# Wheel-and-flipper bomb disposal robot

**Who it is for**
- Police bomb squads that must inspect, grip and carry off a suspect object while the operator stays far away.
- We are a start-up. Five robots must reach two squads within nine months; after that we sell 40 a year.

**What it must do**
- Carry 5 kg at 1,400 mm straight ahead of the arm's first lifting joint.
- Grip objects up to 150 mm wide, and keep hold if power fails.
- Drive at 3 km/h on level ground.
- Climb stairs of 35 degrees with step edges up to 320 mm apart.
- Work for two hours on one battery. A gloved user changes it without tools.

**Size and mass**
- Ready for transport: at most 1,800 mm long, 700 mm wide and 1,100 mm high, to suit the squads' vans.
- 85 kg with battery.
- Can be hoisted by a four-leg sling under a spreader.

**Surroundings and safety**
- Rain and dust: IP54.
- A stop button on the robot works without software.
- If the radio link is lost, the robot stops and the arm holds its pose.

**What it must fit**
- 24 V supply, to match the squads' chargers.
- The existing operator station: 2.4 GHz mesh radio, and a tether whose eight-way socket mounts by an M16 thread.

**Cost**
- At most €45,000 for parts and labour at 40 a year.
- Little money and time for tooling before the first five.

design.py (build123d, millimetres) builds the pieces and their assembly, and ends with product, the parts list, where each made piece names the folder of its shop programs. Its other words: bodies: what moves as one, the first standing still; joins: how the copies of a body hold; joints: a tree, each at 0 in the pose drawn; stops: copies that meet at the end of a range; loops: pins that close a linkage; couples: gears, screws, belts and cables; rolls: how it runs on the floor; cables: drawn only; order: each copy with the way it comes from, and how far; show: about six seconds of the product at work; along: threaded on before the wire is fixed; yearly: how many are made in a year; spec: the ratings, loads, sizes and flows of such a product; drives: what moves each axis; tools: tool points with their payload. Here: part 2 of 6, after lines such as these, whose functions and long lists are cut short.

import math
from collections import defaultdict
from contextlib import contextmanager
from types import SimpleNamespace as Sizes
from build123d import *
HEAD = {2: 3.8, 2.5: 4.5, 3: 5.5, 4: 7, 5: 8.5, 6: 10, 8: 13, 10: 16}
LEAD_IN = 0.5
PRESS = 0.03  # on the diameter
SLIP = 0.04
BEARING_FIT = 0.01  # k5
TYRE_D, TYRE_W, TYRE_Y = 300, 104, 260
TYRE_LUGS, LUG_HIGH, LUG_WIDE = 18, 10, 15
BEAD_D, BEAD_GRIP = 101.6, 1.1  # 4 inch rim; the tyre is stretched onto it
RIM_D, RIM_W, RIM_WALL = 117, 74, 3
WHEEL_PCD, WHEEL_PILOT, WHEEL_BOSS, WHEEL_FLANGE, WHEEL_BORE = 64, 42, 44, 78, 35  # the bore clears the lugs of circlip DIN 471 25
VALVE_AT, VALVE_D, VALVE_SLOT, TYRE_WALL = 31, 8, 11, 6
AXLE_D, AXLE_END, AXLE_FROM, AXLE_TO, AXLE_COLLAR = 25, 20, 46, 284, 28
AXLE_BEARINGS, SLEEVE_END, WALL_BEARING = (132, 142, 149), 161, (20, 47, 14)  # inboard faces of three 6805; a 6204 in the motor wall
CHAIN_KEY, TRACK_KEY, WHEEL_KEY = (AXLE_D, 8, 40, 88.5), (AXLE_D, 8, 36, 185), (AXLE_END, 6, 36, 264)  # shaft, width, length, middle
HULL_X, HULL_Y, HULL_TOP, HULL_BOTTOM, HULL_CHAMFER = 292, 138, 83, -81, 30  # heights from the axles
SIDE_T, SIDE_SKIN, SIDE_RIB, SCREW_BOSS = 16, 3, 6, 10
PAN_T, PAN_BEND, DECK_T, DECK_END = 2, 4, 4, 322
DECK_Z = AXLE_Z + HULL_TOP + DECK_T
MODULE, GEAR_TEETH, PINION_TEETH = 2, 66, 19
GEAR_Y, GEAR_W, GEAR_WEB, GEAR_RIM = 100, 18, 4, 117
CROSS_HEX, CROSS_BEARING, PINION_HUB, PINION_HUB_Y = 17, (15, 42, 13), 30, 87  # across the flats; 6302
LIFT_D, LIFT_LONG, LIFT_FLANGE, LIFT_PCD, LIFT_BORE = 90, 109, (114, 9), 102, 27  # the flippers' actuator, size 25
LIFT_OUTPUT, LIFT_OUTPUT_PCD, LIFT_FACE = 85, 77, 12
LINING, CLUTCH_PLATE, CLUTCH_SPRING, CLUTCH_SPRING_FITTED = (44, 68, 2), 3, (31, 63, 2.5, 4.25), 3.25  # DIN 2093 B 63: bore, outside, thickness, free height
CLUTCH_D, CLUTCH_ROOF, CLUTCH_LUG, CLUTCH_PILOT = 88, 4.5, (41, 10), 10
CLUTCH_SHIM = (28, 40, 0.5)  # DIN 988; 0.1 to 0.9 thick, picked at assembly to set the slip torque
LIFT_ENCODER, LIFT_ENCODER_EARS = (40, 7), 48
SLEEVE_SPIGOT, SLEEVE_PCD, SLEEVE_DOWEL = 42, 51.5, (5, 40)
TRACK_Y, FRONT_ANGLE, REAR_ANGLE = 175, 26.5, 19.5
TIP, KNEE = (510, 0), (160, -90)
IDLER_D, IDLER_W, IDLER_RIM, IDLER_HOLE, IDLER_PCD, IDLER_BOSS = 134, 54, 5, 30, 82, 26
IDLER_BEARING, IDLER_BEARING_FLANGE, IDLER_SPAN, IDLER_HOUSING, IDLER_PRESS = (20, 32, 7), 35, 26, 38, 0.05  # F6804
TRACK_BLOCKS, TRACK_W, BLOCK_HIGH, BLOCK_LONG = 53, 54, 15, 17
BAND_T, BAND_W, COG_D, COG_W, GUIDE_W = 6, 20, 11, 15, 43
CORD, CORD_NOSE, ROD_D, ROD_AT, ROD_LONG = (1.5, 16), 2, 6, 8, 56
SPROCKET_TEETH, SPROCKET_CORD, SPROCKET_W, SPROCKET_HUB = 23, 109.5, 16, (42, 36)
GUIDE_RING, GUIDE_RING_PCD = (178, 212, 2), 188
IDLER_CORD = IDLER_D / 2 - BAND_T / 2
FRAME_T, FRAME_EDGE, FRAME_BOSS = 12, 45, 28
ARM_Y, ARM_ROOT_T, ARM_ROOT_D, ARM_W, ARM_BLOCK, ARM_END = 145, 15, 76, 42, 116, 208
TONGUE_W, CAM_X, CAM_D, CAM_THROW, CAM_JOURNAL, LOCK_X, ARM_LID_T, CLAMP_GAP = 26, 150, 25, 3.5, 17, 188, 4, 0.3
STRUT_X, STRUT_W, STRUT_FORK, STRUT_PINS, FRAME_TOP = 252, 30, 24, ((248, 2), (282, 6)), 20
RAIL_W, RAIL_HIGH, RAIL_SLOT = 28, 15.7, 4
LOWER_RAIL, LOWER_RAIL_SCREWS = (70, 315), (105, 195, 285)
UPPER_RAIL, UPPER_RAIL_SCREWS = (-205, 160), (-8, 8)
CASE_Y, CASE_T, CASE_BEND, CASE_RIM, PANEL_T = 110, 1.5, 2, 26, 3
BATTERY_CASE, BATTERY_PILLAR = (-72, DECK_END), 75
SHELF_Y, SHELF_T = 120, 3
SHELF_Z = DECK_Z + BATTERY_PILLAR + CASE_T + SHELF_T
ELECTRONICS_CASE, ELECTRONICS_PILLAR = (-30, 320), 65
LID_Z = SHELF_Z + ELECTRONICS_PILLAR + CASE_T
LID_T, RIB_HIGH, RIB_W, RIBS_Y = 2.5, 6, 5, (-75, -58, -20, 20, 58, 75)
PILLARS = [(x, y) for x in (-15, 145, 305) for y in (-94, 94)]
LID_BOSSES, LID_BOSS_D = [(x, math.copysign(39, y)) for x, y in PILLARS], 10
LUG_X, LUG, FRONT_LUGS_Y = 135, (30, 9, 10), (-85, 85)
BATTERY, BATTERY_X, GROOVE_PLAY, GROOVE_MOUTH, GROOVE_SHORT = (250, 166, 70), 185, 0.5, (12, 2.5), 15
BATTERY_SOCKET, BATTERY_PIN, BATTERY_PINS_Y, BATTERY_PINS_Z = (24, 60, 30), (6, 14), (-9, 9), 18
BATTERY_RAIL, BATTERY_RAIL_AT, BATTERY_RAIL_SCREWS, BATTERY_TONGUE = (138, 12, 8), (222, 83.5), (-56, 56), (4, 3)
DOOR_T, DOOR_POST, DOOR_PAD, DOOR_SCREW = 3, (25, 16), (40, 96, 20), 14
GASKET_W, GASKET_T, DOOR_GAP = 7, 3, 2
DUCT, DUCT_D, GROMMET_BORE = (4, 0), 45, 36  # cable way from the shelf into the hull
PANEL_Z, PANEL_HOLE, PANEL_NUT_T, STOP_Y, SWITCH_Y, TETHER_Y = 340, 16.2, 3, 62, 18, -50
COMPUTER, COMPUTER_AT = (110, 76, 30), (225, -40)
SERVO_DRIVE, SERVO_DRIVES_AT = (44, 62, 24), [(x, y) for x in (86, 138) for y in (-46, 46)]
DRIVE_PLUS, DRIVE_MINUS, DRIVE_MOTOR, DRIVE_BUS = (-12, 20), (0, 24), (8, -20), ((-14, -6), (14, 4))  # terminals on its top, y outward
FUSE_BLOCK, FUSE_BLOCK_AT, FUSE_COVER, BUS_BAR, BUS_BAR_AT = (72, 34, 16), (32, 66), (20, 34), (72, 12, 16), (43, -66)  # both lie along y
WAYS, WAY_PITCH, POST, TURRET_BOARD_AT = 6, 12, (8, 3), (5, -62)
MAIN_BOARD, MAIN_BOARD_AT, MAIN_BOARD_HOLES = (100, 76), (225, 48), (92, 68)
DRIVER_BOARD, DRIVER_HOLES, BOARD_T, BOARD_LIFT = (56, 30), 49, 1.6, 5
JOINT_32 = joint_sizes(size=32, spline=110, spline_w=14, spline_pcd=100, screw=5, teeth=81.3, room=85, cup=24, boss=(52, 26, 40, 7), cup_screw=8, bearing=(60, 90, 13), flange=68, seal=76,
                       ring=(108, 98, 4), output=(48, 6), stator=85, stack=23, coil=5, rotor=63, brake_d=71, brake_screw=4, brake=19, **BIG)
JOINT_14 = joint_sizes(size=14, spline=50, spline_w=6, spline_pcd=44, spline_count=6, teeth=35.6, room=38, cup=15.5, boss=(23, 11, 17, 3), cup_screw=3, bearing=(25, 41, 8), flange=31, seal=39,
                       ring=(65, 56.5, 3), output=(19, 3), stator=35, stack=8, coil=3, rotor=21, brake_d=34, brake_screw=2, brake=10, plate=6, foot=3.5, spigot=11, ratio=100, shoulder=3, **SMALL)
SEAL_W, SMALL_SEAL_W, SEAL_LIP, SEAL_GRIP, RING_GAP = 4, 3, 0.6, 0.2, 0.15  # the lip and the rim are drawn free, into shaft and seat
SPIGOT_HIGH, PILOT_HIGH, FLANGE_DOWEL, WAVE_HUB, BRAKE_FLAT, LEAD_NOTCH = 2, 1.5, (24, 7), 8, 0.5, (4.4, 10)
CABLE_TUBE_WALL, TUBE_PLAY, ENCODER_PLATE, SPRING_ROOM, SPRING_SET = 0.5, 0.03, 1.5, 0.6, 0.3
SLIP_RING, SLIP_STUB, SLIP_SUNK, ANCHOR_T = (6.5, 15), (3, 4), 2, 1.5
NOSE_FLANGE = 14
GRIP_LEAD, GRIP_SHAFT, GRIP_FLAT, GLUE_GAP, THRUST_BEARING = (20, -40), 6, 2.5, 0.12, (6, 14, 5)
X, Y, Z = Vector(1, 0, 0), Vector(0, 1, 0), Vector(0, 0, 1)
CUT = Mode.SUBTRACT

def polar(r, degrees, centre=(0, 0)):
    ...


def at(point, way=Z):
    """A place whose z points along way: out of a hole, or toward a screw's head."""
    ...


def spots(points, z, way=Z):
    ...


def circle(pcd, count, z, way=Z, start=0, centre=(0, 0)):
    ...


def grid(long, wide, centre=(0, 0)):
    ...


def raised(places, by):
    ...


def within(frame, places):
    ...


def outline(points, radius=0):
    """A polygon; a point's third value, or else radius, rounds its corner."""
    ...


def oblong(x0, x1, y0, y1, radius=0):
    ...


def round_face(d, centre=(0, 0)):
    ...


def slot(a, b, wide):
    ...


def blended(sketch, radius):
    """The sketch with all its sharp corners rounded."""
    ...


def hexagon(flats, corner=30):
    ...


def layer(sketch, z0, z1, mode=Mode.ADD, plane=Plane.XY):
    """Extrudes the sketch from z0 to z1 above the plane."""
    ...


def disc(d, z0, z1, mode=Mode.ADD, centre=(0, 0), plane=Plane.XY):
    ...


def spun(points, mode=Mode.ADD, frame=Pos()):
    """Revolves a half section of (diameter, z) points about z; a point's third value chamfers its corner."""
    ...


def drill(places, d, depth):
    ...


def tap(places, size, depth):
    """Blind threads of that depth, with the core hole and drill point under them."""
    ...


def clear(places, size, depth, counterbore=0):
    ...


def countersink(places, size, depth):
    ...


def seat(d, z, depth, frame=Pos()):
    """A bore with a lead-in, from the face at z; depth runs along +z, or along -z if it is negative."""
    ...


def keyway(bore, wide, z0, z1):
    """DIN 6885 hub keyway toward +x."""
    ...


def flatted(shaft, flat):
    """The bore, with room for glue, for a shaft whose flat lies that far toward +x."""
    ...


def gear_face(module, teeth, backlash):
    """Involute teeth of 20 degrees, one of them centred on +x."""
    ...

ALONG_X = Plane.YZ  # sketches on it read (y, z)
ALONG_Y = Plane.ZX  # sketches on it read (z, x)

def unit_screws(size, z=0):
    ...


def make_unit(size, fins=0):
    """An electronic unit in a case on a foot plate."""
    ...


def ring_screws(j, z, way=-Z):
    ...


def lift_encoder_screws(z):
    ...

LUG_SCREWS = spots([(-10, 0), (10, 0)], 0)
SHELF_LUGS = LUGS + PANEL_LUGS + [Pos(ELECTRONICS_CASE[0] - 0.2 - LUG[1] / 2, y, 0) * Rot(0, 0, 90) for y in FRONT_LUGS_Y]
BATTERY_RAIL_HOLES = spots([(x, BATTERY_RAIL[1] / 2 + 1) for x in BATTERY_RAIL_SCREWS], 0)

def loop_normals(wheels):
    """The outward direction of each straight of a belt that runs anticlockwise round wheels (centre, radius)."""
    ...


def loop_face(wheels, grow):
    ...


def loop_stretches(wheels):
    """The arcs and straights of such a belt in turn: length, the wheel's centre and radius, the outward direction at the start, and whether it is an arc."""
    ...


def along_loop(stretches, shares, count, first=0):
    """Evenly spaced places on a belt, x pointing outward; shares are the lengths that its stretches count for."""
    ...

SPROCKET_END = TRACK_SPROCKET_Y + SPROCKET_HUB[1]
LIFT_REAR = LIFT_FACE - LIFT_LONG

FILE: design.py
def clutch_screws(z):
    return circle(LIFT_OUTPUT_PCD, 8, z, start=22.5)


def make_flipper_output():
    with BuildPart() as output:  # the output flange and the hollow shaft
        disc(LIFT_BORE + 5, LIFT_REAR, LIFT_FACE)
        disc(65, -19.9, -14.1)
        disc(LIFT_OUTPUT, 1.1, LIFT_FACE)
        seat(LIFT_BORE, LIFT_FACE, -LIFT_LONG)
        drill(clutch_screws(LIFT_FACE), 4, 8)
    return output.part


# The slip clutch stands on the actuator's output face, z = 0. Its spring presses with 5.9 kN; two dry linings of friction 0.35 slip at 117 N m.
PRESSURE_PLATE_Z = 2 * LINING[2] + CLUTCH_PLATE
CLUTCH_SPRING_Z = PRESSURE_PLATE_Z + CLUTCH_PLATE
CLUTCH_SHIM_Z = CLUTCH_SPRING_Z + CLUTCH_SPRING_FITTED
CLUTCH_ROOM = CLUTCH_SHIM_Z + CLUTCH_SHIM[2]
CLUTCH_HIGH, CLUTCH_COUNTERBORE = CLUTCH_ROOM + CLUTCH_ROOF, 4.25


def clutch_lugs(play):
    reach, wide = CLUTCH_LUG
    return [Rot(0, 0, 90 * k) * oblong(0, reach + 5 * play, -wide / 2 - play, wide / 2 + play, 3 + 2 * play) for k in range(4)]


def make_clutch_hub():
    d, z0, z1 = LIFT_BORE - SLIP, LINING[2], LINING[2] + CLUTCH_PLATE
    with BuildPart() as hub:  # it runs in the actuator's bore when the clutch slips
        spun([(0, -CLUTCH_PILOT), (d, -CLUTCH_PILOT, LEAD_IN), (d, z0), (LINING[1], z0), (LINING[1], z1), (d, z1), (d, CLUTCH_HIGH, LEAD_IN), (0, CLUTCH_HIGH)])
        layer(hexagon(CROSS_HEX + SLIP), -CLUTCH_PILOT, CLUTCH_HIGH, CUT)
    return hub.part


def make_pressure_plate():
    with BuildPart() as plate:  # four lugs make it turn with the cover
        layer(round_face(LINING[1]) + clutch_lugs(0), PRESSURE_PLATE_Z, CLUTCH_SPRING_Z)
        disc(LINING[0] - 4, PRESSURE_PLATE_Z, CLUTCH_SPRING_Z, CUT)
    return plate.part


def make_clutch_spring():
    (bore, outside, thick, _), z = CLUTCH_SPRING, CLUTCH_SPRING_Z
    with BuildPart() as spring:  # drawn as fitted, 1 mm under its free height
        spun([(outside, z), (outside - 2, z), (bore, CLUTCH_SHIM_Z - thick), (bore, CLUTCH_SHIM_Z), (bore + 2, CLUTCH_SHIM_Z), (outside, z + thick)])
    return spring.part


def make_clutch_cover():
    room, guide, bore, z = LINING[1] + 0.6, CLUTCH_SPRING[1] + 0.6, LIFT_BORE + 0.2, CLUTCH_SPRING_Z + 0.5
    with BuildPart() as cover:  # screwed down on its foot, it presses the spring through the shim, and guides it by its rim
        spun([(room, 0, LEAD_IN), (CLUTCH_D, 0, LEAD_IN), (CLUTCH_D, CLUTCH_HIGH, LEAD_IN), (bore, CLUTCH_HIGH), (bore, CLUTCH_ROOM), (guide, CLUTCH_ROOM), (guide, z), (room, z)])
        layer(round_face(room - 2) + clutch_lugs(0.15), 0, z, CUT)
        clear(clutch_screws(CLUTCH_HIGH), 4, CLUTCH_HIGH, CLUTCH_COUNTERBORE)
    return cover.part


def make_flipper_encoder():
    d, high = LIFT_ENCODER
    with BuildPart() as case:  # it reads the cross shaft, so that a slip of the clutch doesn't lose the flippers' angle
        layer(slot((0, -LIFT_ENCODER_EARS / 2), (0, LIFT_ENCODER_EARS / 2), 8), 0, 3)
        disc(d, 0, high)
        spun([(0, 0), (24.2, 0), (24.2, 2), (30, 2), (30, 5), (24.2, 5), (24.2, high), (0, high)], CUT)
        clear(lift_encoder_screws(3), 3, 3)
    return case.part


def make_flipper_encoder_rotor():
    with BuildPart() as rotor:
        disc(24, 0, LIFT_ENCODER[1])
        disc(29.8, 2.1, 4.9)
        layer(hexagon(CROSS_HEX + SLIP), 0, LIFT_ENCODER[1], CUT)
    return rotor.part


PINION_Y, JOURNAL_Y = GEAR_Y - 1, HULL_Y - SIDE_T
CROSS_SHOULDER = JOURNAL_Y - 0.3
PINION_END, PINION_SCREW = PINION_Y + GEAR_W + 2, at((PINION_HUB / 2, 0, (PINION_HUB_Y + PINION_Y) / 2), X)


def make_cross_shaft():
    journal, _, wide = CROSS_BEARING
    end = JOURNAL_Y + wide
    with BuildPart() as shaft:  # drawn hexagon bar
        layer(hexagon(CROSS_HEX, 0), -CROSS_SHOULDER, CROSS_SHOULDER)
        spun([(0, -end), (journal, -end, LEAD_IN), (journal, end, LEAD_IN), (0, end)])
    return shaft.part


def make_pinion():
    with BuildPart() as pinion:
        layer(gear_face(MODULE, PINION_TEETH, 0.12), PINION_Y, PINION_END)
        disc(PINION_HUB, PINION_HUB_Y, PINION_Y)
        layer(hexagon(CROSS_HEX + SLIP), PINION_HUB_Y, PINION_END, CUT)
        drill([PINION_SCREW], 5, PINION_HUB / 2)
    return pinion.part


ROLLER_Y = HULL_Y - JOINT_32.bearing[2]
GEAR_SCREWS = [p for k, p in enumerate(circle(SLEEVE_PCD, 8, GEAR_Y + GEAR_W - GEAR_WEB, -Z)) if k % 4]
FLIPPER_SCREWS = circle(SLEEVE_PCD, 8, ARM_Y + ARM_ROOT_T, start=22.5)


def sleeve_dowels(z):
    """They pass through the sleeve, and carry the torque from the gear to the flipper's arm."""
    return circle(SLEEVE_PCD, 2, z)


def make_flipper_gear():
    web, hub = GEAR_Y + GEAR_W - GEAR_WEB, JOINT_32.flange
    with BuildPart() as gear:
        layer(gear_face(MODULE, GEAR_TEETH, 0.12), GEAR_Y, GEAR_Y + GEAR_W)
        spun([(0, web), (hub + 2, web), (hub + 2, web + GEAR_WEB), (hub, web + GEAR_WEB + 1), (hub, ROLLER_Y), (0, ROLLER_Y)])
        spun([(0, GEAR_Y), (GEAR_RIM, GEAR_Y), (GEAR_RIM, web, 2), (0, web)], CUT)
        seat(SLEEVE_SPIGOT + SLIP, ROLLER_Y, web - ROLLER_Y)
        clear(GEAR_SCREWS, 5, ROLLER_Y - web)
        drill(sleeve_dowels(ROLLER_Y), SLEEVE_DOWEL[0] + SLIP, ROLLER_Y - web)
        drill(circle(91, 10, GEAR_Y + GEAR_W, start=18), 20, GEAR_WEB)
    return gear.part


def make_flipper_sleeve():
    j, a, (first, second, _), inside = JOINT_32, GEAR_Y + GEAR_W - GEAR_WEB, AXLE_BEARINGS, ROLLER_Y + 0.1
    with BuildPart() as sleeve:
        spun([(37, a, 0.3), (SLEEVE_SPIGOT, a, LEAD_IN), (SLEEVE_SPIGOT, inside), (j.bearing[0], inside, LEAD_IN), (j.bearing[0], HULL_Y), (j.flange, HULL_Y), (j.flange, ARM_Y, LEAD_IN),
              (SLEEVE_SPIGOT, ARM_Y), (SLEEVE_SPIGOT, SLEEVE_END, LEAD_IN), (37, SLEEVE_END, 0.3), (37, second), (33, second), (33, first + 7), (37, first + 7)])
        tap(raised(GEAR_SCREWS, GEAR_Y + GEAR_W - GEAR_WEB - inside), 5, 11)
        tap(raised(FLIPPER_SCREWS, -ARM_ROOT_T), 5, 12)
        drill(sleeve_dowels(ARM_Y), SLEEVE_DOWEL[0] - PRESS, ARM_Y - inside)
    return sleeve.part


def make_small_seal(shaft):
    rim, lip, wide = shaft + 4 + SEAL_GRIP, shaft - SEAL_LIP / 2, SMALL_SEAL_W
    with BuildPart() as seal:  # a single lip without a spring, drawn free
        spun([(shaft + 2, 0), (rim, 0), (rim, wide), (shaft + 2, wide), (shaft + 2, 1.8), (lip, 1.6), (lip, 1.1), (shaft + 2, 0.6)])
    return seal.part


def make_shaft_seal(shaft, outside):
    rim, lip = outside + SEAL_GRIP, shaft - SEAL_LIP
    with BuildPart() as seal:
        spun([(shaft + 2, 1), (rim, 1), (rim, 1 + SEAL_W), (shaft + 2, 1 + SEAL_W), (shaft + 2, 3.2), (lip, 2.4), (lip, 1.8)])
    return seal.part


# ---------------------------------------------------------------- flippers

TRACK_WHEELS = [((0, 0), SPROCKET_CORD), (KNEE, IDLER_CORD), (TIP, IDLER_CORD)]
_, LOWER_NORMAL, UPPER_NORMAL = loop_normals(TRACK_WHEELS)
LOWER_RUN = Pos(*polar(FRAME_EDGE, LOWER_NORMAL, KNEE)) * Rot(0, 0, LOWER_NORMAL + 90) * Rot(180, 0, 0)  # y points out toward the track
UPPER_RUN = Pos(*polar(FRAME_EDGE, UPPER_NORMAL, TIP)) * Rot(0, 0, UPPER_NORMAL + 90) * Pos(TIP[0] - STRUT_X, 0) * Rot(180, 0, 0)
ARM_FLOOR, ARM_TOP = TRACK_Y - FRAME_T / 2, TRACK_Y + FRAME_T / 2
ARM_LID_SCREWS = [(x, s * (ARM_W / 2 - 4.3)) for x in (ARM_BLOCK + 7, 174, ARM_END - 6) for s in (-1, 1)]


def on_run(run, x, y):
    return tuple((run * Pos(x, y)).position)[:2]


def track_blocks(ahead=0):
    """Where the blocks sit on the cord line, or the places that part of a pitch ahead of them; x points outward."""
    stretches = loop_stretches(TRACK_WHEELS)
    lengths = [s[0] for s in stretches]
    return along_loop(stretches, lengths, TRACK_BLOCKS, ahead * sum(lengths) / TRACK_BLOCKS)


def track_rods():
    return [block * Pos(ROD_AT, 0, -ROD_LONG / 2) for block in track_blocks()]


def make_track_cord():
    thick, wide = CORD
    with BuildPart() as cord:  # its ten turns are drawn as one band
        layer(loop_face(TRACK_WHEELS, thick / 2) - loop_face(TRACK_WHEELS, -thick / 2), -wide / 2, wide / 2)
    return cord.part


def make_track_rod():
    with BuildPart() as rod:  # it spans its block from one idler disc to the other; the mould holds its ends
        disc(ROD_D, 0, ROD_LONG)
    return rod.part


def make_track():
    foot, top = BAND_T / 2, BAND_T / 2 + BLOCK_HIGH
    with BuildPart(mode=Mode.PRIVATE) as block:
        layer(outline([(0.5 - foot, 3 - BLOCK_LONG / 2), (foot, -BLOCK_LONG / 2), (foot, BLOCK_LONG / 2), (0.5 - foot, BLOCK_LONG / 2 - 3)]), -GUIDE_W / 2, GUIDE_W / 2)  # runs between the idler's discs
        chamfer(block.edges().filter_by(Axis.Y).group_by(Axis.X)[0], 1)
        layer(outline([(foot, -BLOCK_LONG / 2), (top, 1.5 - BLOCK_LONG / 2), (top, BLOCK_LONG / 2 - 1.5), (foot, BLOCK_LONG / 2)]), -TRACK_W / 2, TRACK_W / 2)
        chamfer(block.edges().filter_by(Axis.Y).group_by(Axis.X)[-1], 5)
        disc(COG_D, -COG_W / 2, COG_W / 2, centre=(-foot, 0))  # runs between the sprocket's rings
        disc(ROD_D, -TRACK_W / 2, TRACK_W / 2, CUT, (ROD_AT, 0))
    with BuildSketch(mode=Mode.PRIVATE) as noses:  # between the cogs, the mould's noses carry the cord
        with Locations(*track_blocks(0.5)):
            Rectangle(2 * BAND_T, CORD_NOSE)
        add(loop_face(TRACK_WHEELS, -CORD[0] / 2), mode=Mode.INTERSECT)
    with BuildPart() as track:
        layer(loop_face(TRACK_WHEELS, foot) - loop_face(TRACK_WHEELS, -foot) - noses.sketch, -BAND_W / 2, BAND_W / 2)
        with Locations(*track_blocks()):
            add(block.part)
        add(make_track_cord(), mode=CUT)
    return track.part


GUIDE_RING_SCREWS = [polar(GUIDE_RING_PCD / 2, 30 + 60 * k) for k in range(6)]


def make_track_sprocket():
    r, hub, end = SPROCKET_CORD - BAND_T / 2, SPROCKET_HUB[0], SPROCKET_END - TRACK_Y
    with BuildPart() as sprocket:
        with BuildSketch(Plane.XY.offset(-SPROCKET_W / 2)):
            Circle(r)
            with PolarLocations(r, SPROCKET_TEETH):
                Circle(COG_D / 2 + 0.9, mode=CUT)
            window = blended((round_face(2 * r - 22) - round_face(hub + 4)) & outline([(7, 0), polar(2 * r, -30, (7, 0)), polar(2 * r, 30, (7, 0))]), 7)
            with PolarLocations(0, 6):
                add(window, mode=CUT)
        extrude(amount=SPROCKET_W)
        disc(hub, 0, end)
        disc(AXLE_D + SLIP, -SPROCKET_W, end, CUT)
        keyway(AXLE_D, TRACK_KEY[1], -SPROCKET_W, end)
        drill(spots(GUIDE_RING_SCREWS, SPROCKET_W / 2), 3, SPROCKET_W)
    return sprocket.part


def make_guide_ring():
    inside, outside, thick = GUIDE_RING
    with BuildPart() as ring:
        disc(outside, 0, thick)
        disc(inside, 0, thick, CUT)
        clear(spots(GUIDE_RING_SCREWS, thick), 3, thick)
    return ring.part


def make_flipper_arm():
    root_top = ARM_Y + ARM_ROOT_T
    with BuildPart() as arm:
        layer(blended(round_face(ARM_ROOT_D) + oblong(0, ARM_END, -ARM_W / 2, ARM_W / 2), 7), ARM_Y, root_top)
        layer(oblong(ARM_BLOCK, ARM_END, -ARM_W / 2, ARM_W / 2, 7), root_top, ARM_TOP)
        layer(oblong(CAM_X, ARM_END, -TONGUE_W / 2 - 0.15, TONGUE_W / 2 + 0.15) + round_face(CAM_D + 2 * CAM_THROW + 1, (CAM_X, 0)), ARM_FLOOR, ARM_TOP, CUT)
        layer(oblong(CAM_X + 18, ARM_END, -ARM_W, ARM_W), ARM_TOP - CLAMP_GAP, ARM_TOP, CUT)  # the lid bears on the frame's tongue and clamps it
        layer(oblong(46, ARM_BLOCK - 8, -14, 14, 7), ARM_Y + 4, root_top, CUT)
        layer(oblong(ARM_BLOCK + 6, LOCK_X - 10, -13, 13, 7), ARM_Y, ARM_FLOOR - 4, CUT)
        seat(SLEEVE_SPIGOT + SLIP, ARM_Y, ARM_ROOT_T)
        clear(FLIPPER_SCREWS, 5, ARM_ROOT_T)
        drill(sleeve_dowels(root_top), SLEEVE_DOWEL[0] + SLIP, ARM_ROOT_T)
        tap(spots(ARM_LID_SCREWS, ARM_TOP), 4, 10)
        tap(spots([(LOCK_X, 0)], ARM_FLOOR), 6, 11)
    return arm.part


def make_tensioner_lid():
    with BuildPart() as lid:
        layer(oblong(ARM_BLOCK, ARM_END, -ARM_W / 2 - 1.5, ARM_W / 2 + 1.5, 5), 0, ARM_LID_T)
        clear(spots(ARM_LID_SCREWS, ARM_LID_T), 4, ARM_LID_T)
        clear(spots([(LOCK_X, 0)], ARM_LID_T), 6, ARM_LID_T)
        disc(CAM_JOURNAL + 0.3, 0, ARM_LID_T, CUT, (CAM_X, 0))
    return lid.part


def make_eccentric():
    with BuildPart() as cam:
        disc(CAM_D, -FRAME_T, 0, centre=(0, CAM_THROW))
        disc(CAM_JOURNAL, 0, ARM_LID_T + 0.5)
        with BuildSketch(Plane.XY.offset(ARM_LID_T + 0.5)):
            RegularPolygon(6.5, 6, major_radius=False)  # for a 13 mm spanner
        extrude(amount=4)
    return cam.part


def rail_screws(xs, y=0):
    return [at((x, y, 0), Y) for x in xs]


def make_flipper_frame():
    tongue, beam = CAM_X + CAM_D / 2, -32
    low = lambda x, y: on_run(LOWER_RUN, x, y)
    with BuildPart() as frame:
        with BuildSketch(Plane.XY.offset(-FRAME_T / 2)):
            add(outline([(tongue, -TONGUE_W / 2), (212, -TONGUE_W / 2), (218, -FRAME_TOP), (256, -FRAME_TOP, 6), (*low(122, beam), 6), (*low(45, beam), 10), low(0, -FRAME_EDGE), low(0, -25), (*low(45, 0), 10),
                         (*low(335, 0), 10), low(365, -25), low(358, -FRAME_EDGE), (*low(325, beam), 10), (*low(215, beam), 10), (296, 0), (296, FRAME_TOP, 6), (218, FRAME_TOP), (212, TONGUE_W / 2), (tongue, TONGUE_W / 2)]))
            with Locations(KNEE, TIP):
                Circle(FRAME_BOSS)
                Circle(IDLER_HOUSING / 2, mode=CUT)
            add(slot((LOCK_X - CAM_THROW, 0), (LOCK_X + CAM_THROW, 0), 9), mode=CUT)
        extrude(amount=FRAME_T)
        drill(spots(STRUT_PINS, FRAME_T / 2), 6.2, FRAME_T)
        tap(within(LOWER_RUN, rail_screws(LOWER_RAIL_SCREWS)), 4, 10)
    return frame.part


def make_strut():
    top, shoulder = [on_run(UPPER_RUN, s * STRUT_W / 2, 0) for s in (-1, 1)], FRAME_TOP + 7
    with BuildPart() as strut:  # with both ring screws out, it slides off the frame toward the tip and takes the upper rail along
        layer(outline([(238, -9, 6), (292, -5, 6), (292, shoulder, 3), (238, shoulder, 3)]), -STRUT_FORK / 2, STRUT_FORK / 2)
        layer(outline([(244, shoulder - 2), (288.5, shoulder - 2), (288.5, shoulder), (252 + STRUT_W, shoulder, 5.5), *top, (252, shoulder, 5.5), (244, shoulder)]), -FRAME_T / 2, FRAME_T / 2)
        layer(oblong(230, 300, -20, FRAME_TOP), -FRAME_T / 2 - 0.25, FRAME_T / 2 + 0.25, CUT)
        drill(spots(STRUT_PINS, STRUT_FORK / 2), 6, STRUT_FORK)
        tap(within(UPPER_RUN, rail_screws(UPPER_RAIL_SCREWS)), 4, 10)
    return strut.part


def make_ring_screw(length):
    with BuildPart() as screw:  # the head bears on z = 0; its ring lies folded toward +x
        spun([(0, -length), (6, -length, 0.7), (6, 0), (10, 0), (10, 7, 1), (0, 7)])
        with Locations((13, 0, 4)):
            Torus(12, 1)
    return screw.part


GROOVE_FLOOR = IDLER_CORD - BAND_T / 2 - COG_D / 2 - 0.3 - FRAME_EDGE


def make_guide_rail(ends, screws):
    with BuildPart() as rail:
        layer(oblong(-RAIL_SLOT, RAIL_HIGH, -RAIL_W / 2, RAIL_W / 2), *ends, plane=ALONG_X)
        layer(oblong(GROOVE_FLOOR, RAIL_HIGH, -COG_W / 2 - 0.5, COG_W / 2 + 0.5), *ends, CUT, ALONG_X)
        layer(oblong(-RAIL_SLOT, 0, -FRAME_T / 2 - 0.2, FRAME_T / 2 + 0.2), *ends, CUT, ALONG_X)
        clear(rail_screws(screws, GROOVE_FLOOR), 4, GROOVE_FLOOR, 4.2)
    return rail.part


def make_lower_rail():
    return make_guide_rail(LOWER_RAIL, LOWER_RAIL_SCREWS)


def make_upper_rail():
    return make_guide_rail(UPPER_RAIL, UPPER_RAIL_SCREWS)


IDLER_COLLAR, IDLER_HUB = (IDLER_SPAN - IDLER_BEARING[2]) / 2, (IDLER_SPAN + IDLER_BEARING[2]) / 2
IDLER_SOCKET = IDLER_W / 2 - IDLER_RIM


def make_idler_housing():
    d, bore, end, shoulder = IDLER_HOUSING + IDLER_PRESS, IDLER_BEARING[1], IDLER_HUB - 1.55, FRAME_T / 2
    with BuildPart() as housing:  # the bearings' flanges lie on its ends
        spun([(bore, -end, 0.3), (d - 0.5, -end, 0.3), (d - 0.5, -shoulder - 1), (d, -shoulder), (d, shoulder), (d + 4, shoulder), (d + 4, shoulder + 2), (d - 0.5, shoulder + 2), (d - 0.5, end, 0.3), (bore, end, 0.3)])
    return housing.part


def make_idler_disc():
    face, bore, z = IDLER_W / 2, IDLER_BEARING[0] + SLIP, IDLER_HUB
    with BuildPart() as idler:  # its screw clamps it and the bearing's inner ring against the axle's collar
        spun([(bore, z, 0.3), (23.5, z), (23.5, z + 1), (28, z + 1), (39, face - IDLER_RIM), (IDLER_D, face - IDLER_RIM, LEAD_IN), (IDLER_D, face, LEAD_IN), (0, face), (0, IDLER_SOCKET), (bore, IDLER_SOCKET)])
        layer(round_face(IDLER_D - 10) - round_face(IDLER_BOSS), face - 2, face, CUT)
        countersink([at((0, 0, face))], 6, IDLER_RIM)
        drill(circle(IDLER_PCD, 6, face), IDLER_HOLE, IDLER_RIM)
    return idler.part


def make_idler_axle():
    journal, end = IDLER_BEARING[0] + BEARING_FIT, IDLER_SOCKET - 0.5
    half = [(22.5, IDLER_COLLAR), (journal, IDLER_COLLAR), (journal, end, LEAD_IN), (0, end)]
    with BuildPart() as axle:
        spun([(p[0], -p[1], *p[2:]) for p in half[::-1]] + half)
        tap([at((0, 0, s * end), Z * s) for s in (-1, 1)], 6, 13)
    return axle.part


# ---------------------------------------------------------------- wheels: z outward from the tyre's middle

def tyre_section():
    r, half, bead, lip = TYRE_D / 2 - LUG_HIGH, TYRE_W / 2, BEAD_D / 2 - BEAD_GRIP, RIM_W / 2 - RIM_WALL
    flange, shoulder = RIM_D / 2 + 0.5, (r - 9, half - 11)
    with BuildSketch(Plane.XZ) as section:
        with BuildLine():
            for s in (-1, 1):
                ThreePointArc((flange, s * lip), (96, s * half), (shoulder[0], s * shoulder[1]))
            ThreePointArc(shoulder, (r, 0), (shoulder[0], -shoulder[1]))
            Polyline((flange, -lip), (bead, -lip), (bead, lip), (flange, lip))
        make_face()
        fillet(section.vertices().group_by(Axis.X)[-1], 24)
    return section.sketch


def make_tyre():
    d, half, spine = TYRE_D, TYRE_W / 2, [(-26, -4), (-4, 15), (10, 33), (16, 60)]
    shoulder = [(d, 20), (d - 3, 38), (d - 10, half - 2), (d - 60, half - 2.5), (200, half - 10)]
    with BuildPart() as tyre:  # carcass and tube are drawn as one wall
        for k in range(2 * TYRE_LUGS):  # bars that sweep from the crown over the left and the right shoulder in turn
            bar = [(y + edge * LUG_WIDE / 2, z * (-1) ** k) for edge in (-1, 1) for y, z in spine[::edge]]
            layer(outline(bar), 123, d, plane=ALONG_X.rotated((0, 0, 180 * k / TYRE_LUGS)))
        spun(shoulder + [(x, -z) for x, z in shoulder[::-1]], Mode.INTERSECT)
        revolve(tyre_section(), Axis.Z)
        revolve(offset(tyre_section(), -TYRE_WALL, mode=Mode.PRIVATE), Axis.Z, mode=CUT)
        disc(VALVE_D + GLUE_GAP, 0, BEAD_D / 2 + TYRE_WALL, CUT, plane=ALONG_X)
    return tyre.part


WHEEL_SCREWS = circle(WHEEL_PCD, 4, -RIM_WALL, -Z, 45)


def valve_slot():
    return slot((VALVE_AT, 0), (BEAD_D / 2 + 2, 0), VALVE_SLOT)


def make_rim_half():
    edge, w = RIM_W / 2, RIM_WALL
    with BuildPart() as rim:
        spun([(WHEEL_PILOT + 0.1, 0), (BEAD_D, 0, 1), (BEAD_D, edge - w), (RIM_D, edge - w, LEAD_IN), (RIM_D, edge, 1), (BEAD_D - 2 * w + 1, edge, 2), (BEAD_D - 2 * w + 1, w, 2), (WHEEL_PILOT + 0.1, w)])
        clear(circle(WHEEL_PCD, 4, w, start=45), 6, w)
        layer(valve_slot(), 0, VALVE_SLOT / 2, CUT)  # the two halves close round the tube's valve
    return rim.part


HUB_FLANGE = (RIM_WALL, RIM_WALL + 9)

def make_wheel_hub():
    foot, bore, (a, b) = SPROCKET_END - TYRE_Y, AXLE_END + SLIP, HUB_FLANGE
    floor = AXLE_TO - TYRE_Y
    with BuildPart() as hub:
        spun([(WHEEL_BORE, foot, 0.3), (WHEEL_PILOT - 1, foot, 0.3), (WHEEL_PILOT - 1, -15), (WHEEL_PILOT, -14.5), (WHEEL_PILOT, a), (WHEEL_FLANGE, a), (WHEEL_FLANGE, b, 1), (WHEEL_BOSS, b), (WHEEL_BOSS, RIM_W / 2 + 3, 1),
              (30, RIM_W / 2 + 3, 1), (30, floor), (bore, floor), (bore, -14, LEAD_IN), (WHEEL_BORE, -14)])
        keyway(AXLE_END, 6, -14, floor)
        drill(circle(WHEEL_PCD, 4, b, start=45), 6, b - a)
        layer(valve_slot(), a, b, CUT)
    return hub.part


def make_tyre_valve():
    tube, cap, bend = BEAD_D / 2 - BEAD_GRIP + TYRE_WALL, (26, 39), 6
    with BuildPart() as valve:  # the tube's bent stem, with its dust cap
        with BuildLine(Plane.XZ) as stem:
            FilletPolyline((tube, 0), (VALVE_AT, 0), (VALVE_AT, cap[0] + 5), radius=bend)
        disc(VALVE_D + 2, *cap, centre=(VALVE_AT, 0))
        chamfer(valve.edges().group_by(Axis.Z)[-1], 1)
        for d, mode in ((VALVE_D, Mode.ADD), (3.5, CUT)):
            sweep(ALONG_X.offset(tube) * round_face(d), stem.line, mode=mode)
    return valve.part


# ---------------------------------------------------------------- deck boxes

def case_face(top, bottom, inset):
    r = CASE_BEND + CASE_T - inset
    return outline([(inset - CASE_Y, bottom, 0), (inset - CASE_Y, top - inset, r), (CASE_Y - inset, top - inset, r), (CASE_Y - inset, bottom, 0)])


def make_case(ends, top, bottom):
    """A hood that is folded from sheet and stands on its rim; end plates are welded into it all round."""
    with BuildPart() as case:
        layer(case_face(top, bottom, 0) - case_face(top, bottom, CASE_T), *ends, plane=ALONG_X)
        layer(oblong(ends[0] + CASE_RIM, ends[1] - CASE_RIM, CASE_RIM - CASE_Y, CASE_Y - CASE_RIM, 10), top - CASE_T, top, CUT)
        clear(spots(PILLARS, top), 4, CASE_T)
    return case.part


def make_end_plate(x, thick, top, bottom):
    with BuildPart() as plate:
        layer(case_face(top, bottom, CASE_T), x, x + thick, plane=ALONG_X)
    return plate.part


def make_battery_case():
    over_rim = [p for p in shelf_threads() if CASE_Y - CASE_RIM < abs(p.position.Y) < CASE_Y or p.position.X > BATTERY_CASE[1] - CASE_RIM]
    with BuildPart() as case:
        add(make_case(BATTERY_CASE, SHELF_Z - SHELF_T, DECK_Z))
        drill(raised(over_rim, -SHELF_T), 7, CASE_T)  # room for the tips of the shelf's screws
    return case.part


def make_battery_case_front():
    return make_end_plate(BATTERY_CASE[0], CASE_T, SHELF_Z - SHELF_T, DECK_Z)


DOOR_X = BATTERY_CASE[1] + DOOR_GAP
DOOR_AT = Pos(DOOR_X, 0, DECK_Z + BATTERY_PILLAR / 2) * Location(ALONG_X)  # x across the robot, y up, z outward
DOOR_POSTS = PILLARS[-2:]
DOOR_SCREWS = [(y, 0) for _, y in DOOR_POSTS]


def make_door_post():
    (long, wide), face = DOOR_POST, DOOR_X - DOOR_POSTS[0][0]
    with BuildPart() as post:
        layer(oblong(face - long, face, -wide / 2, wide / 2), 0, BATTERY_PILLAR)
        tap([at((0, 0, 0), -Z), at((0, 0, BATTERY_PILLAR))], 4, 10)
        tap([at((face, 0, BATTERY_PILLAR / 2), X)], 6, 13)
    return post.part


def door_face(grow):
    """At grow = 0, the gasket's inner edge."""
    wide, high = CASE_Y - CASE_T - GASKET_W / 2 + grow, BATTERY_PILLAR / 2 + grow
    return oblong(-wide, wide, -high, high, grow / 2)


def make_battery_door():
    with BuildPart() as door:
        layer(door_face(GASKET_W + 0.5), 0, DOOR_T)
        clear(spots(DOOR_SCREWS, DOOR_T), 6, DOOR_T)
    return door.part


def make_door_gasket():
    with BuildPart() as gasket:  # drawn free: the door squeezes it by a third against the edges of deck, case and shelf
        layer(door_face(GASKET_W) - door_face(0), -GASKET_T, 0)
    return gasket.part


def make_door_pad():
    high, wide, thick = DOOR_PAD
    with BuildPart() as pad:  # drawn free: the shut door squeezes it by a third, and it holds the battery in its socket
        layer(oblong(-wide / 2, wide / 2, -high / 2, high / 2), -thick, 0)
    return pad.part


def make_battery_rail():
    (long, wide, high), (reach, thick) = BATTERY_RAIL, BATTERY_TONGUE
    with BuildPart() as rail:  # its tongue runs in the battery's groove, and has a lead-in at each end
        layer(oblong(-long / 2, long / 2, 0, wide), 0, high)
        layer(outline([(-long / 2, 0), (6 - long / 2, -reach), (long / 2 - 6, -reach), (long / 2, 0)]), high - thick, high)
        clear(raised(BATTERY_RAIL_HOLES, high), 3, high)
    return rail.part


def on_panel(y):
    return at((ELECTRONICS_CASE[1], y, PANEL_Z), X)


def make_electronics_case():
    return make_case(ELECTRONICS_CASE, LID_Z, SHELF_Z)


def make_electronics_case_front():
    return make_end_plate(ELECTRONICS_CASE[0], CASE_T, LID_Z, SHELF_Z)


def make_rear_panel():
    with BuildPart() as panel:
        add(make_end_plate(ELECTRONICS_CASE[1] - PANEL_T, PANEL_T, LID_Z, SHELF_Z))
        drill([on_panel(y) for y in (STOP_Y, TETHER_Y, SWITCH_Y)], PANEL_HOLE, PANEL_T)
    return panel.part


MAIN_BOARD_PLACE, TURRET_BOARD = Pos(*MAIN_BOARD_AT, SHELF_Z) * Rot(0, 0, 180), Pos(*TURRET_BOARD_AT, SHELF_Z) * Rot(0, 0, 90)
FUSE_BLOCK_PLACE, BUS_BAR_PLACE = Pos(*FUSE_BLOCK_AT, SHELF_Z) * Rot(0, 0, 90), Pos(*BUS_BAR_AT, SHELF_Z) * Rot(0, 0, -90)
SERVO_DRIVE_PLACES = [Pos(x, y, SHELF_Z) * Rot(0, 0, 180 * (y < 0)) for x, y in SERVO_DRIVES_AT]
SHELF_UNITS = [("Computer", COMPUTER, Pos(*COMPUTER_AT, SHELF_Z)), ("Fuse block", FUSE_BLOCK, FUSE_BLOCK_PLACE), ("Bus bar", BUS_BAR, BUS_BAR_PLACE), *[("Servo drive", SERVO_DRIVE, p) for p in SERVO_DRIVE_PLACES]]


def posts(size):
    """The screw terminals of the fuse block or the bus bar, from the end where the supply comes in."""
    return [(WAY_PITCH * (k - (WAYS - 1) / 2), 6 - size[1] / 2) for k in range(WAYS)]


def make_distributor(size, cover=None):
    with BuildPart() as block:
        add(make_unit(size))
        for post in posts(size):
            disc(POST[0], size[2], size[2] + POST[1], centre=post)
        if cover:  # over the blade fuses
            layer(oblong(-size[0] / 2, size[0] / 2, size[1] / 2 - cover[0], size[1] / 2, 3), size[2], cover[1])
    return block.part


def make_servo_drive():
    (long, wide, high), plug = SERVO_DRIVE, 6
    with BuildPart() as unit:  # its plugs stand on top, where a hand reaches them
        add(make_unit((long, wide, high - plug)))
        for (x, y), half in ((DRIVE_PLUS, 5), (DRIVE_MINUS, 5), (DRIVE_MOTOR, 9), *[(p, 4) for p in DRIVE_BUS]):
            layer(oblong(x - half, x + half, y - 5, y + 5, 1), high - plug, high)
    return unit.part


def shelf_threads():
    units = [place * hole for _, size, place in SHELF_UNITS for hole in unit_screws(size)]
    boards = within(MAIN_BOARD_PLACE, spots(grid(*MAIN_BOARD_HOLES), 0)) + within(TURRET_BOARD, spots(DRIVER_SCREWS, 0))
    return units + boards + [Pos(0, 0, SHELF_Z) * lug * p for lug in SHELF_LUGS for p in LUG_SCREWS]


def make_shelf():
    under = SHELF_Z - SHELF_T
    with BuildPart() as shelf:
        layer(oblong(BATTERY_CASE[0], DECK_END, -SHELF_Y, SHELF_Y, 3), under, SHELF_Z)
        disc(DUCT_D, under, SHELF_Z, CUT, DUCT)
        clear(spots(PILLARS, SHELF_Z), 4, SHELF_T)
        drill(shelf_threads(), 3, SHELF_T)
    return shelf.part


def make_ribbed_lid():
    x0, x1 = ELECTRONICS_CASE[0] + 4, ELECTRONICS_CASE[1] - 4
    with BuildPart() as lid:
        layer(oblong(x0, x1, 4 - CASE_Y, CASE_Y - 4, 4), 0, LID_T)
        for y in RIBS_Y:
            layer(oblong(x0, x1, y - RIB_W / 2, y + RIB_W / 2), LID_T, LID_T + RIB_HIGH)
        for boss in LID_BOSSES:  # button screws plug the threads for a payload
            disc(LID_BOSS_D, LID_T, LID_T + RIB_HIGH, centre=boss)
        tap(spots(LID_BOSSES, LID_T + RIB_HIGH), 4, 5)
        clear(spots(PILLARS, LID_T), 4, LID_T)
    return lid.part


def make_lug():
    long, wide, high = LUG
    with BuildPart() as lug:  # keeps a case from sliding sideways
        layer(oblong(-long / 2, long / 2, -wide / 2, wide / 2, 3), 0, high / 2)
        layer(oblong(-5, 5, -wide / 2, wide / 2), high / 2, high)
        clear(raised(LUG_SCREWS, high / 2), 3, high / 2)
    return lug.part


def battery_pins(x):
    return [at((x, y, BATTERY_PINS_Z), -X) for y in BATTERY_PINS_Y]


def make_battery():
    (long, wide, high), (reach, thick), (mouth, flare) = BATTERY, BATTERY_TONGUE, GROOVE_MOUTH
    front, low, top = -long / 2, BATTERY_RAIL[2] - thick - GROOVE_PLAY, BATTERY_RAIL[2] + GROOVE_PLAY
    groove = outline([(low - flare, front), (low, front + mouth), (low, long / 2 - GROOVE_SHORT), (top, long / 2 - GROOVE_SHORT), (top, front + mouth), (top + flare, front)])
    with BuildPart() as battery:  # it slides on the deck; its grooves are shut at the grips' end, so it goes in one way only
        layer(oblong(front, long / 2, -wide / 2, wide / 2, 6), 0, high)
        chamfer(battery.edges().group_by(Axis.Z)[-1], 2)
        chamfer(battery.edges().group_by(Axis.Z)[0], 1)
        for s in (-1, 1):
            layer(groove, s * (BATTERY_RAIL_AT[1] - reach - GROOVE_PLAY), s * wide, CUT, ALONG_Y)
            layer(slot((s * 62, 26), (s * 62, 54), 18), long / 2 - 18, long / 2, CUT, ALONG_X)  # finger grips
        drill(battery_pins(front), BATTERY_PIN[0], BATTERY_PIN[1] + 1)
    return battery.part


def make_battery_socket():
    with BuildPart() as socket:
        add(make_unit(BATTERY_SOCKET))
        drill(battery_pins(-BATTERY_SOCKET[0] / 2), BATTERY_PIN[0], BATTERY_SOCKET[0])
    return socket.part


def make_battery_contact():
    d, reach = BATTERY_PIN
    with BuildPart() as pin:  # the lead is crimped in at z = 0
        spun([(0, 0), (d, 0), (d, -BATTERY_SOCKET[0] - reach, 1), (0, -BATTERY_SOCKET[0] - reach)])
    return pin.part


def make_grommet(panel):
    flange, lip = DUCT_D + 8, 2.2
    with BuildPart() as grommet:  # the panel reaches down from z = 0
        spun([(GROMMET_BORE, lip, 0.5), (flange, lip, 0.8), (flange, 0), (DUCT_D, 0), (DUCT_D, -panel), (flange, -panel), (flange, -panel - lip, 0.8), (GROMMET_BORE, -panel - lip, 0.5)])
    return grommet.part


def make_panel_part(head, behind):
    with BuildPart() as part:  # the collar seats on z = 0, the M16 x 1 body points to -z
        spun([(0, -behind), (15, -behind), (15, -10), (16, -10), (16, 0), *head])
    return part.part


def make_stop_button():
    return make_panel_part([(20, 0), (20, 5), (13, 5), (13, 13), (30, 13, 1), (30, 27, 6), (0, 27)], 32)


def make_tether_socket():
    return make_panel_part([(20, 0), (20, 3), (14, 3), (14, 12, 1), (9, 12), (9, 4), (0, 4)], 16)


def make_main_switch():
    with BuildPart() as switch:
        add(make_panel_part([(26, 0), (26, 6, 2), (0, 6)], 32))
        layer(oblong(-13, 13, -3, 3, 2), 6, 18)
    return switch.part


def make_panel_nut(d, flats):
    with BuildPart() as nut:
        with BuildSketch():
            RegularPolygon(flats / 2, 6, major_radius=False)
            Circle(d / 2, mode=CUT)
        extrude(amount=PANEL_NUT_T)
    return nut.part


DRIVER_SCREWS = [(-DRIVER_HOLES / 2, 0), (DRIVER_HOLES / 2, 0)]


def make_board(size, holes, d):
    with BuildPart() as board:
        layer(oblong(-size[0] / 2, size[0] / 2, -size[1] / 2, size[1] / 2), 0, BOARD_T)
        drill(spots(holes, BOARD_T), d, BOARD_T)
    return board.part


def make_main_board():
    return make_board(MAIN_BOARD, grid(*MAIN_BOARD_HOLES), 3.2)


def make_driver_board():
    return make_board(DRIVER_BOARD, DRIVER_SCREWS, 3.2)


# ---------------------------------------------------------------- the arm's joints, in four sizes

def output_places(j, z, pinned):
    return [p for k, p in enumerate(circle(j.output[0], j.count, z, -Z, j.start)) if (j.dowelled and k % 4 == 2) == pinned]


def output_screws(j, z):
    return output_places(j, z, False)


def output_dowels(j, z):
    """In the two large sizes, a pair of dowels carries the torque from the hub to the link."""
    return output_places(j, z, True)


def cup_screws(j, z):
    return circle(j.boss[2], j.count, z, start=j.start + 180 / j.count)


def spline_screws(j, z):
    return circle(j.spline_pcd, j.spline_count, z, start=180 / j.spline_count)


def brake_screws(j, z):
    return circle(j.brake_d - 3 * j.brake_screw, 3, z, start=60)


def lead_at(j):
    """Where the motor's lead runs back past the brake."""
    return j.lead, 0


def presser_screws(j, z):
    """In the two large sizes, they keep the inner ring clamped while the link is off."""
    return circle(j.bearing[0] - 6, 8, z, -Z, 22.5) if j.dowelled else []


def output_thread(j):
    return 2.3 * j.output[1]


def joint_seats(j, frame, reach):
    """Cuts the seats of bearing and gear into the housing that is being built; the gear's bore runs on to z = reach."""
    seat(j.bearing[1], j.face, j.bearing[2], frame)
    spun([(0, j.face), (j.room, j.face), (j.room, j.spline_z), (j.spline + SLIP, j.spline_z), (j.spline + SLIP, reach), (0, reach)], CUT, frame)
    tap(within(frame, ring_screws(j, j.face)), j.ring[2], 2.4 * j.ring[2])
    tap(within(frame, spline_screws(j, j.spline_z)), j.screw, 2.5 * j.screw)


def joint_flange(j, frame, thick, counterbore=0):
    """Cuts the pilot hole and the holes for screws and dowels of a joint's output into the link that is being built."""
    seat(j.spigot + SLIP, 0, -thick, frame)
    clear(within(frame, output_screws(j, -thick)), j.output[1], thick, counterbore)
    if j.dowelled:
        drill(within(frame, output_dowels(j, -thick)), j.output[1] + SLIP, thick)


def make_output_hub(j):
    d, neck, pilot, bore = j.bearing[0] + BEARING_FIT, j.spigot + PRESS, j.boss[1] - SLIP, j.tube - 2 * CABLE_TUBE_WALL
    with BuildPart() as hub:  # the bearing's inner ring is pressed on against its shoulder
        spun([(bore, -SPIGOT_HIGH, LEAD_IN), (j.spigot, -SPIGOT_HIGH, LEAD_IN), (j.spigot, 0), (neck, 0.5), (neck, j.hub_z), (d, j.hub_z, LEAD_IN), (d, j.bearing_end), (j.flange, j.bearing_end),
              (j.flange, j.cup_z, LEAD_IN), (pilot, j.cup_z), (pilot, j.cup_z + 2.5, 0.3), (j.tube + 0.05, j.cup_z + 2.5), (j.tube + 0.05, j.face), (bore, j.face)])
        tap(output_screws(j, j.hub_z), j.output[1], output_thread(j))
        if 2.6 * j.cup_screw < j.cup_z - j.hub_z:
            tap(cup_screws(j, j.cup_z), j.cup_screw, 2 * j.cup_screw)
        else:
            drill(cup_screws(j, j.cup_z), j.cup_screw, j.cup_z - j.hub_z)
        if j.dowelled:
            drill(output_dowels(j, j.hub_z), j.output[1] - PRESS, j.cup_z - j.hub_z)
            tap(presser_screws(j, j.hub_z), 3, 6.5)
    return hub.part


def make_presser_flange(j):
    with BuildPart() as flange:  # the link's screws pass through it into the hub; the lip seal runs on its rim
        spun([(j.spigot, 0, 0.3), (j.flange, 0, LEAD_IN), (j.flange, j.face), (j.spigot, j.face, LEAD_IN)])
        clear(output_screws(j, 0), j.output[1], j.face)
        if j.dowelled:
            drill(output_dowels(j, 0), j.output[1] + 2 * SLIP, j.face)  # the hub's neck locates the flange; the dowels only pass through
            countersink(presser_screws(j, 0), 3, j.face)
    return flange.part


def make_clamp_ring(j):
    outside, back = j.bearing[1], j.face - RING_GAP
    inside = min(j.flange + 4, outside - 8)
    with BuildPart() as ring:  # only its land touches, so that the screws squeeze the bearing's outer ring
        spun([(j.seal, 1, 0.3), (j.ring[0], 1, LEAD_IN), (j.ring[0], back), (outside - 1, back), (outside - 1, j.face), (outside - 6, j.face), (outside - 7, j.face - 0.4), (inside, j.face - 0.4),
              (inside, 1 + SEAL_W), (j.seal, 1 + SEAL_W)])
        countersink(ring_screws(j, 1), j.ring[2], j.face - 1)
    return ring.part


def make_lip_seal(j):
    return make_shaft_seal(j.flange, j.seal)


def make_circular_spline(j):
    bore, boss, recess = j.teeth + 0.2, j.spline_z - PILOT_HIGH, j.plate_z - PILOT_HIGH - 0.2
    with BuildPart() as spline:  # its boss centres it in the housing, its recess centres the motor; its fine teeth are drawn as a smooth face
        spun([(bore, boss), (j.room - SLIP, boss, 0.3), (j.room - SLIP, j.spline_z), (j.spline, j.spline_z, LEAD_IN), (j.spline, j.plate_z, LEAD_IN), (j.room, j.plate_z, 0.3), (j.room, recess), (bore, recess)])
        clear(spline_screws(j, j.plate_z), j.screw, j.spline_w)
    return spline.part


def make_flexspline(j):
    (boss, bore, _, thick), z, d = j.boss, j.cup_z, j.teeth - 0.4
    with BuildPart() as cup:
        spun([(bore, z), (boss, z), (boss, z + 0.6), (d, z + 0.6, 2), (d, j.plate_z - 0.3), (d - 1.6, j.plate_z - 0.3), (d - 1.6, z + 1.4, 1.6), (boss, z + 1.4), (boss, z + thick), (bore, z + thick)])
        clear(cup_screws(j, z + thick), j.cup_screw, thick)
    return cup.part


def wave_set_screw(j):
    return at(((j.shaft - 1) / 2 + 4, 0, j.spline_z - (WAVE_HUB - SMALL_SEAL_W) / 2), X)


def make_wave_generator(j):
    z, top, d, bore = j.spline_z, j.plate_z - 0.6, j.teeth - 2.3, j.shaft - 1 + SLIP
    with BuildPart() as plug:  # the groove marks the thin ball bearing on its rim; the cam is drawn round
        spun([(bore, z - WAVE_HUB), (j.shaft + 7, z - WAVE_HUB), (j.shaft + 7, z), (d, z), (d, top), (0.88 * d, top), (0.88 * d, top - 2), (0.76 * d, top - 2), (0.76 * d, top), (bore, top)])
        disc(j.tube + 4, z - WAVE_HUB, z - WAVE_HUB + SMALL_SEAL_W, CUT)  # a seal on the cable tube keeps the gear's grease out of the rotor shaft, and so off the brake
        drill([wave_set_screw(j)], 3, 5)
    return plug.part


def make_bearing_plate(j):
    outside, wide = j.shaft_bearing[1] - 0.012, j.shaft_bearing[2]  # M7
    gear, motor, front, rear = j.room - 0.02, j.stator + 0.03, j.plate_z - PILOT_HIGH, j.motor_z + PILOT_HIGH
    with BuildPart() as plate:  # one spigot enters the circular spline, the other the motor's housing
        spun([(outside - 3, j.plate_z), (j.teeth + 0.2, j.plate_z), (j.teeth + 0.2, front), (gear, front, 0.3), (gear, j.plate_z), (j.spline - 0.3, j.plate_z, LEAD_IN), (j.spline - 0.3, j.motor_z, LEAD_IN),
              (motor, j.motor_z), (motor, rear, 0.3), (j.stator - 3, rear), (j.stator - 3, j.motor_z), (outside, j.motor_z, 0.3), (outside, j.motor_z - wide), (outside - 3, j.motor_z - wide)])
        clear(spline_screws(j, j.motor_z), j.screw, j.plate)
    return plate.part


def make_motor_housing(j):
    _, outside, wide = j.shaft_bearing
    barrel, bore, end = j.spline_pcd - HEAD[j.screw] - 0.6, j.stator + 0.05, j.stack_z + j.stack
    floating, lip = outside + 0.02, j.wall_z + wide + SPRING_ROOM
    with BuildPart() as housing:  # the rear bearing slides in its seat, against a spring
        spun([(bore, j.motor_z, LEAD_IN), (j.spline - 0.3, j.motor_z, LEAD_IN), (j.spline - 0.3, j.motor_z + j.foot), (barrel, j.motor_z + j.foot), (barrel, j.brake_z, 1), (j.shaft + 1, j.brake_z),
              (j.shaft + 1, lip), (floating, lip), (floating, j.wall_z, 0.3), (j.stator - 3, j.wall_z), (j.stator - 3, end), (bore, end)])
        clear(spline_screws(j, j.motor_z + j.foot), j.screw, j.foot)
        drill(brake_screws(j, j.brake_z), j.brake_screw, j.brake_z - j.wall_z)
        layer(slot((j.stator / 2 - 3, 0), (j.spline, 0), LEAD_NOTCH[0]), j.brake_z - LEAD_NOTCH[1], j.brake_z, CUT)  # the lead leaves by the corner, outside the brake
    return housing.part


def make_preload_spring(j):
    bore, outside, _ = j.shaft_bearing
    high = SPRING_ROOM + SPRING_SET
    with BuildPart() as spring:  # drawn free; its rim bears on the outer ring at z = 0
        spun([(outside - 0.3, 0), (outside - 0.3, 0.3), (bore + 1.5, high), (bore + 1.5, high - 0.3)])
    return spring.part


BRAKE_HUB = 6


def make_rotor_shaft(j):
    d, bore = j.shaft, j.tube + 0.7
    small, journal, start, end, magnet_end = d - 1, d + BEARING_FIT, j.spline_z - WAVE_HUB + SMALL_SEAL_W, j.brake_z + BRAKE_HUB, j.stack_z + j.stack + 1
    with BuildPart() as shaft:
        spun([(bore, start), (small, start, 0.3), (small, j.plate_z - 0.6), (journal, j.plate_z - 0.1), (journal, j.motor_z), (d + 2.5, j.motor_z, 0.3), (d + 2.5, magnet_end), (d + 5, magnet_end),
              (d + 5, j.wall_z - 1.2), (d + 2.5, j.wall_z - 1.2), (d + 2.5, j.wall_z), (journal, j.wall_z), (journal, j.brake_z - 1.9), (small, j.brake_z - 1.4), (small, end, 0.3), (bore, end)])
        layer(oblong(small / 2 - BRAKE_FLAT, d, -d, d), j.brake_z, end, CUT)
    return shaft.part


def make_stator(j):
    z0, z1, bore = j.stack_z, j.stack_z + j.stack, j.rotor + 1
    with BuildPart() as stator:  # laminations with a winding head at each end
        spun([(bore + 2, z0 - j.coil, 1), (j.stator - 4, z0 - j.coil, 1), (j.stator - 4, z0), (j.stator, z0), (j.stator, z1), (j.stator - 4, z1), (j.stator - 4, z1 + j.coil, 1), (bore + 2, z1 + j.coil, 1), (bore + 2, z1), (bore, z1), (bore, z0), (bore + 2, z0)])
    return stator.part


def make_rotor(j):
    z0, z1, bore = j.stack_z - 1, j.stack_z + j.stack + 1, j.shaft + 2.55
    with BuildPart() as rotor:  # magnets on a steel hub
        spun([(bore, z0), (j.rotor, z0), (j.rotor, z1), (bore, z1)])
        if j.rotor - bore > 20:
            spun([(bore + 6, z0), (j.rotor - 10, z0), (j.rotor - 10, z1 - 4), (bore + 6, z1 - 4)], CUT)
    return rotor.part


def brake_disc(j):
    return j.brake_d - 4 * j.brake_screw - 3


def brake_bore(j):
    return 1.3 * j.shaft


def make_brake(j):
    with BuildPart() as brake:  # friction plate, armature, springs and coil
        disc(j.brake_d, j.brake_z, j.encoder_z)
        disc(brake_bore(j), j.brake_z, j.encoder_z, CUT)
        disc(brake_disc(j) + 1, j.brake_z + 1.5, j.brake_z + 4.2, CUT)
        clear(brake_screws(j, j.encoder_z), j.brake_screw, j.brake)
    return brake.part


def make_brake_disc(j):
    with BuildPart() as rotor:
        disc(j.shaft + 3, j.brake_z + 0.3, j.brake_z + BRAKE_HUB)
        disc(brake_disc(j), j.brake_z + 1.6, j.brake_z + 4.1)
        layer(flatted(j.shaft - 1, (j.shaft - 1) / 2 - BRAKE_FLAT), j.brake_z, j.encoder_z, CUT)
    return rotor.part


def reader_bore(j):
    return j.tube + 8.8


def make_encoder_plate(j):
    (_, outside, wide), z, top = j.tube_bearing, j.encoder_z, j.encoder_z + ENCODER_PLATE
    boss, spigot, held = brake_bore(j) - SLIP, reader_bore(j) - SLIP, outside - 0.012
    with BuildPart() as plate:  # it holds the bearing of the cable tube's end, and centres the encoder's reader on it
        spun([(held, z - wide, 0.2), (boss, z - wide, 0.3), (boss, z), (j.brake_d, z), (j.brake_d, top), (spigot, top), (spigot, top + 0.8, 0.2), (outside - 1.5, top + 0.8), (outside - 1.5, z), (held, z)])
        clear(brake_screws(j, top), j.brake_screw, ENCODER_PLATE)
    return plate.part


def make_encoder_reader(j):
    z = j.encoder_z + ENCODER_PLATE
    with BuildPart() as reader:
        disc(j.brake_d, z, j.end)
        disc(reader_bore(j), z, j.end, CUT)
        clear(brake_screws(j, j.end), j.brake_screw, j.end - z)
    return reader.part


def tube_end(j):
    return j.end - 0.3


def make_encoder_ring(j):
    with BuildPart() as ring:
        disc(j.tube + 8, tube_end(j) - 2, tube_end(j))
        disc(j.tube, j.encoder_z, j.end, CUT)
    return ring.part


def make_cable_tube(j):
    with BuildPart() as tube:  # turns with the output, and keeps the cable off the rotor shaft
        disc(j.tube - TUBE_PLAY, j.face, tube_end(j))
        disc(j.tube - 2 * CABLE_TUBE_WALL, j.face, tube_end(j), CUT)
    return tube.part


CAPSULE_END = tube_end(JOINT_14) - SLIP_SUNK


def make_slip_ring_stator():
    d, reach = SLIP_STUB
    with BuildPart() as stator:  # the spindle with the rings stands still; its leads leave along it
        disc(d, CAPSULE_END - SLIP_RING[1] + 3, CAPSULE_END + reach)
        disc(d + 1, CAPSULE_END - 3, CAPSULE_END - 1.5)
    return stator.part


def make_slip_ring_rotor():
    (d, long), bore = SLIP_RING, SLIP_STUB[0] + 0.1
    with BuildPart() as rotor:  # the capsule with the brushes sits in a sleeve in the cable tube's end, and turns with it
        disc(d, CAPSULE_END - long, CAPSULE_END)
        disc(JOINT_14.tube - 2 * CABLE_TUBE_WALL - GLUE_GAP, CAPSULE_END - 8, CAPSULE_END)
        disc(bore, CAPSULE_END - long + 2.9, CAPSULE_END, CUT)
        disc(bore + 1, CAPSULE_END - 3.1, CAPSULE_END - 1.4, CUT)
    return rotor.part


def make_slip_ring_anchor():
    j = JOINT_14
    with BuildPart() as anchor:
        disc(j.brake_d + 1, 0, ANCHOR_T)
        disc(SLIP_STUB[0] + 0.2, 0, ANCHOR_T, CUT)
        clear(brake_screws(j, ANCHOR_T), j.brake_screw, ANCHOR_T)
    return anchor.part


def make_roll_housing(j, outside):
    end = j.face + NOSE_FLANGE
    with BuildPart() as housing:
        spun([(j.bearing[1], j.face, LEAD_IN), (outside, j.face, 1), (outside, end, LEAD_IN), (j.spline, end), (j.spline, j.spline_z, LEAD_IN), (j.room, j.spline_z), (j.room, j.bearing_end), (j.bearing[1], j.bearing_end)])
        clear(ring_screws(j, j.face), j.ring[2], NOSE_FLANGE)
        tap(spline_screws(j, j.spline_z), j.screw, 2.5 * j.screw)
    return housing.part
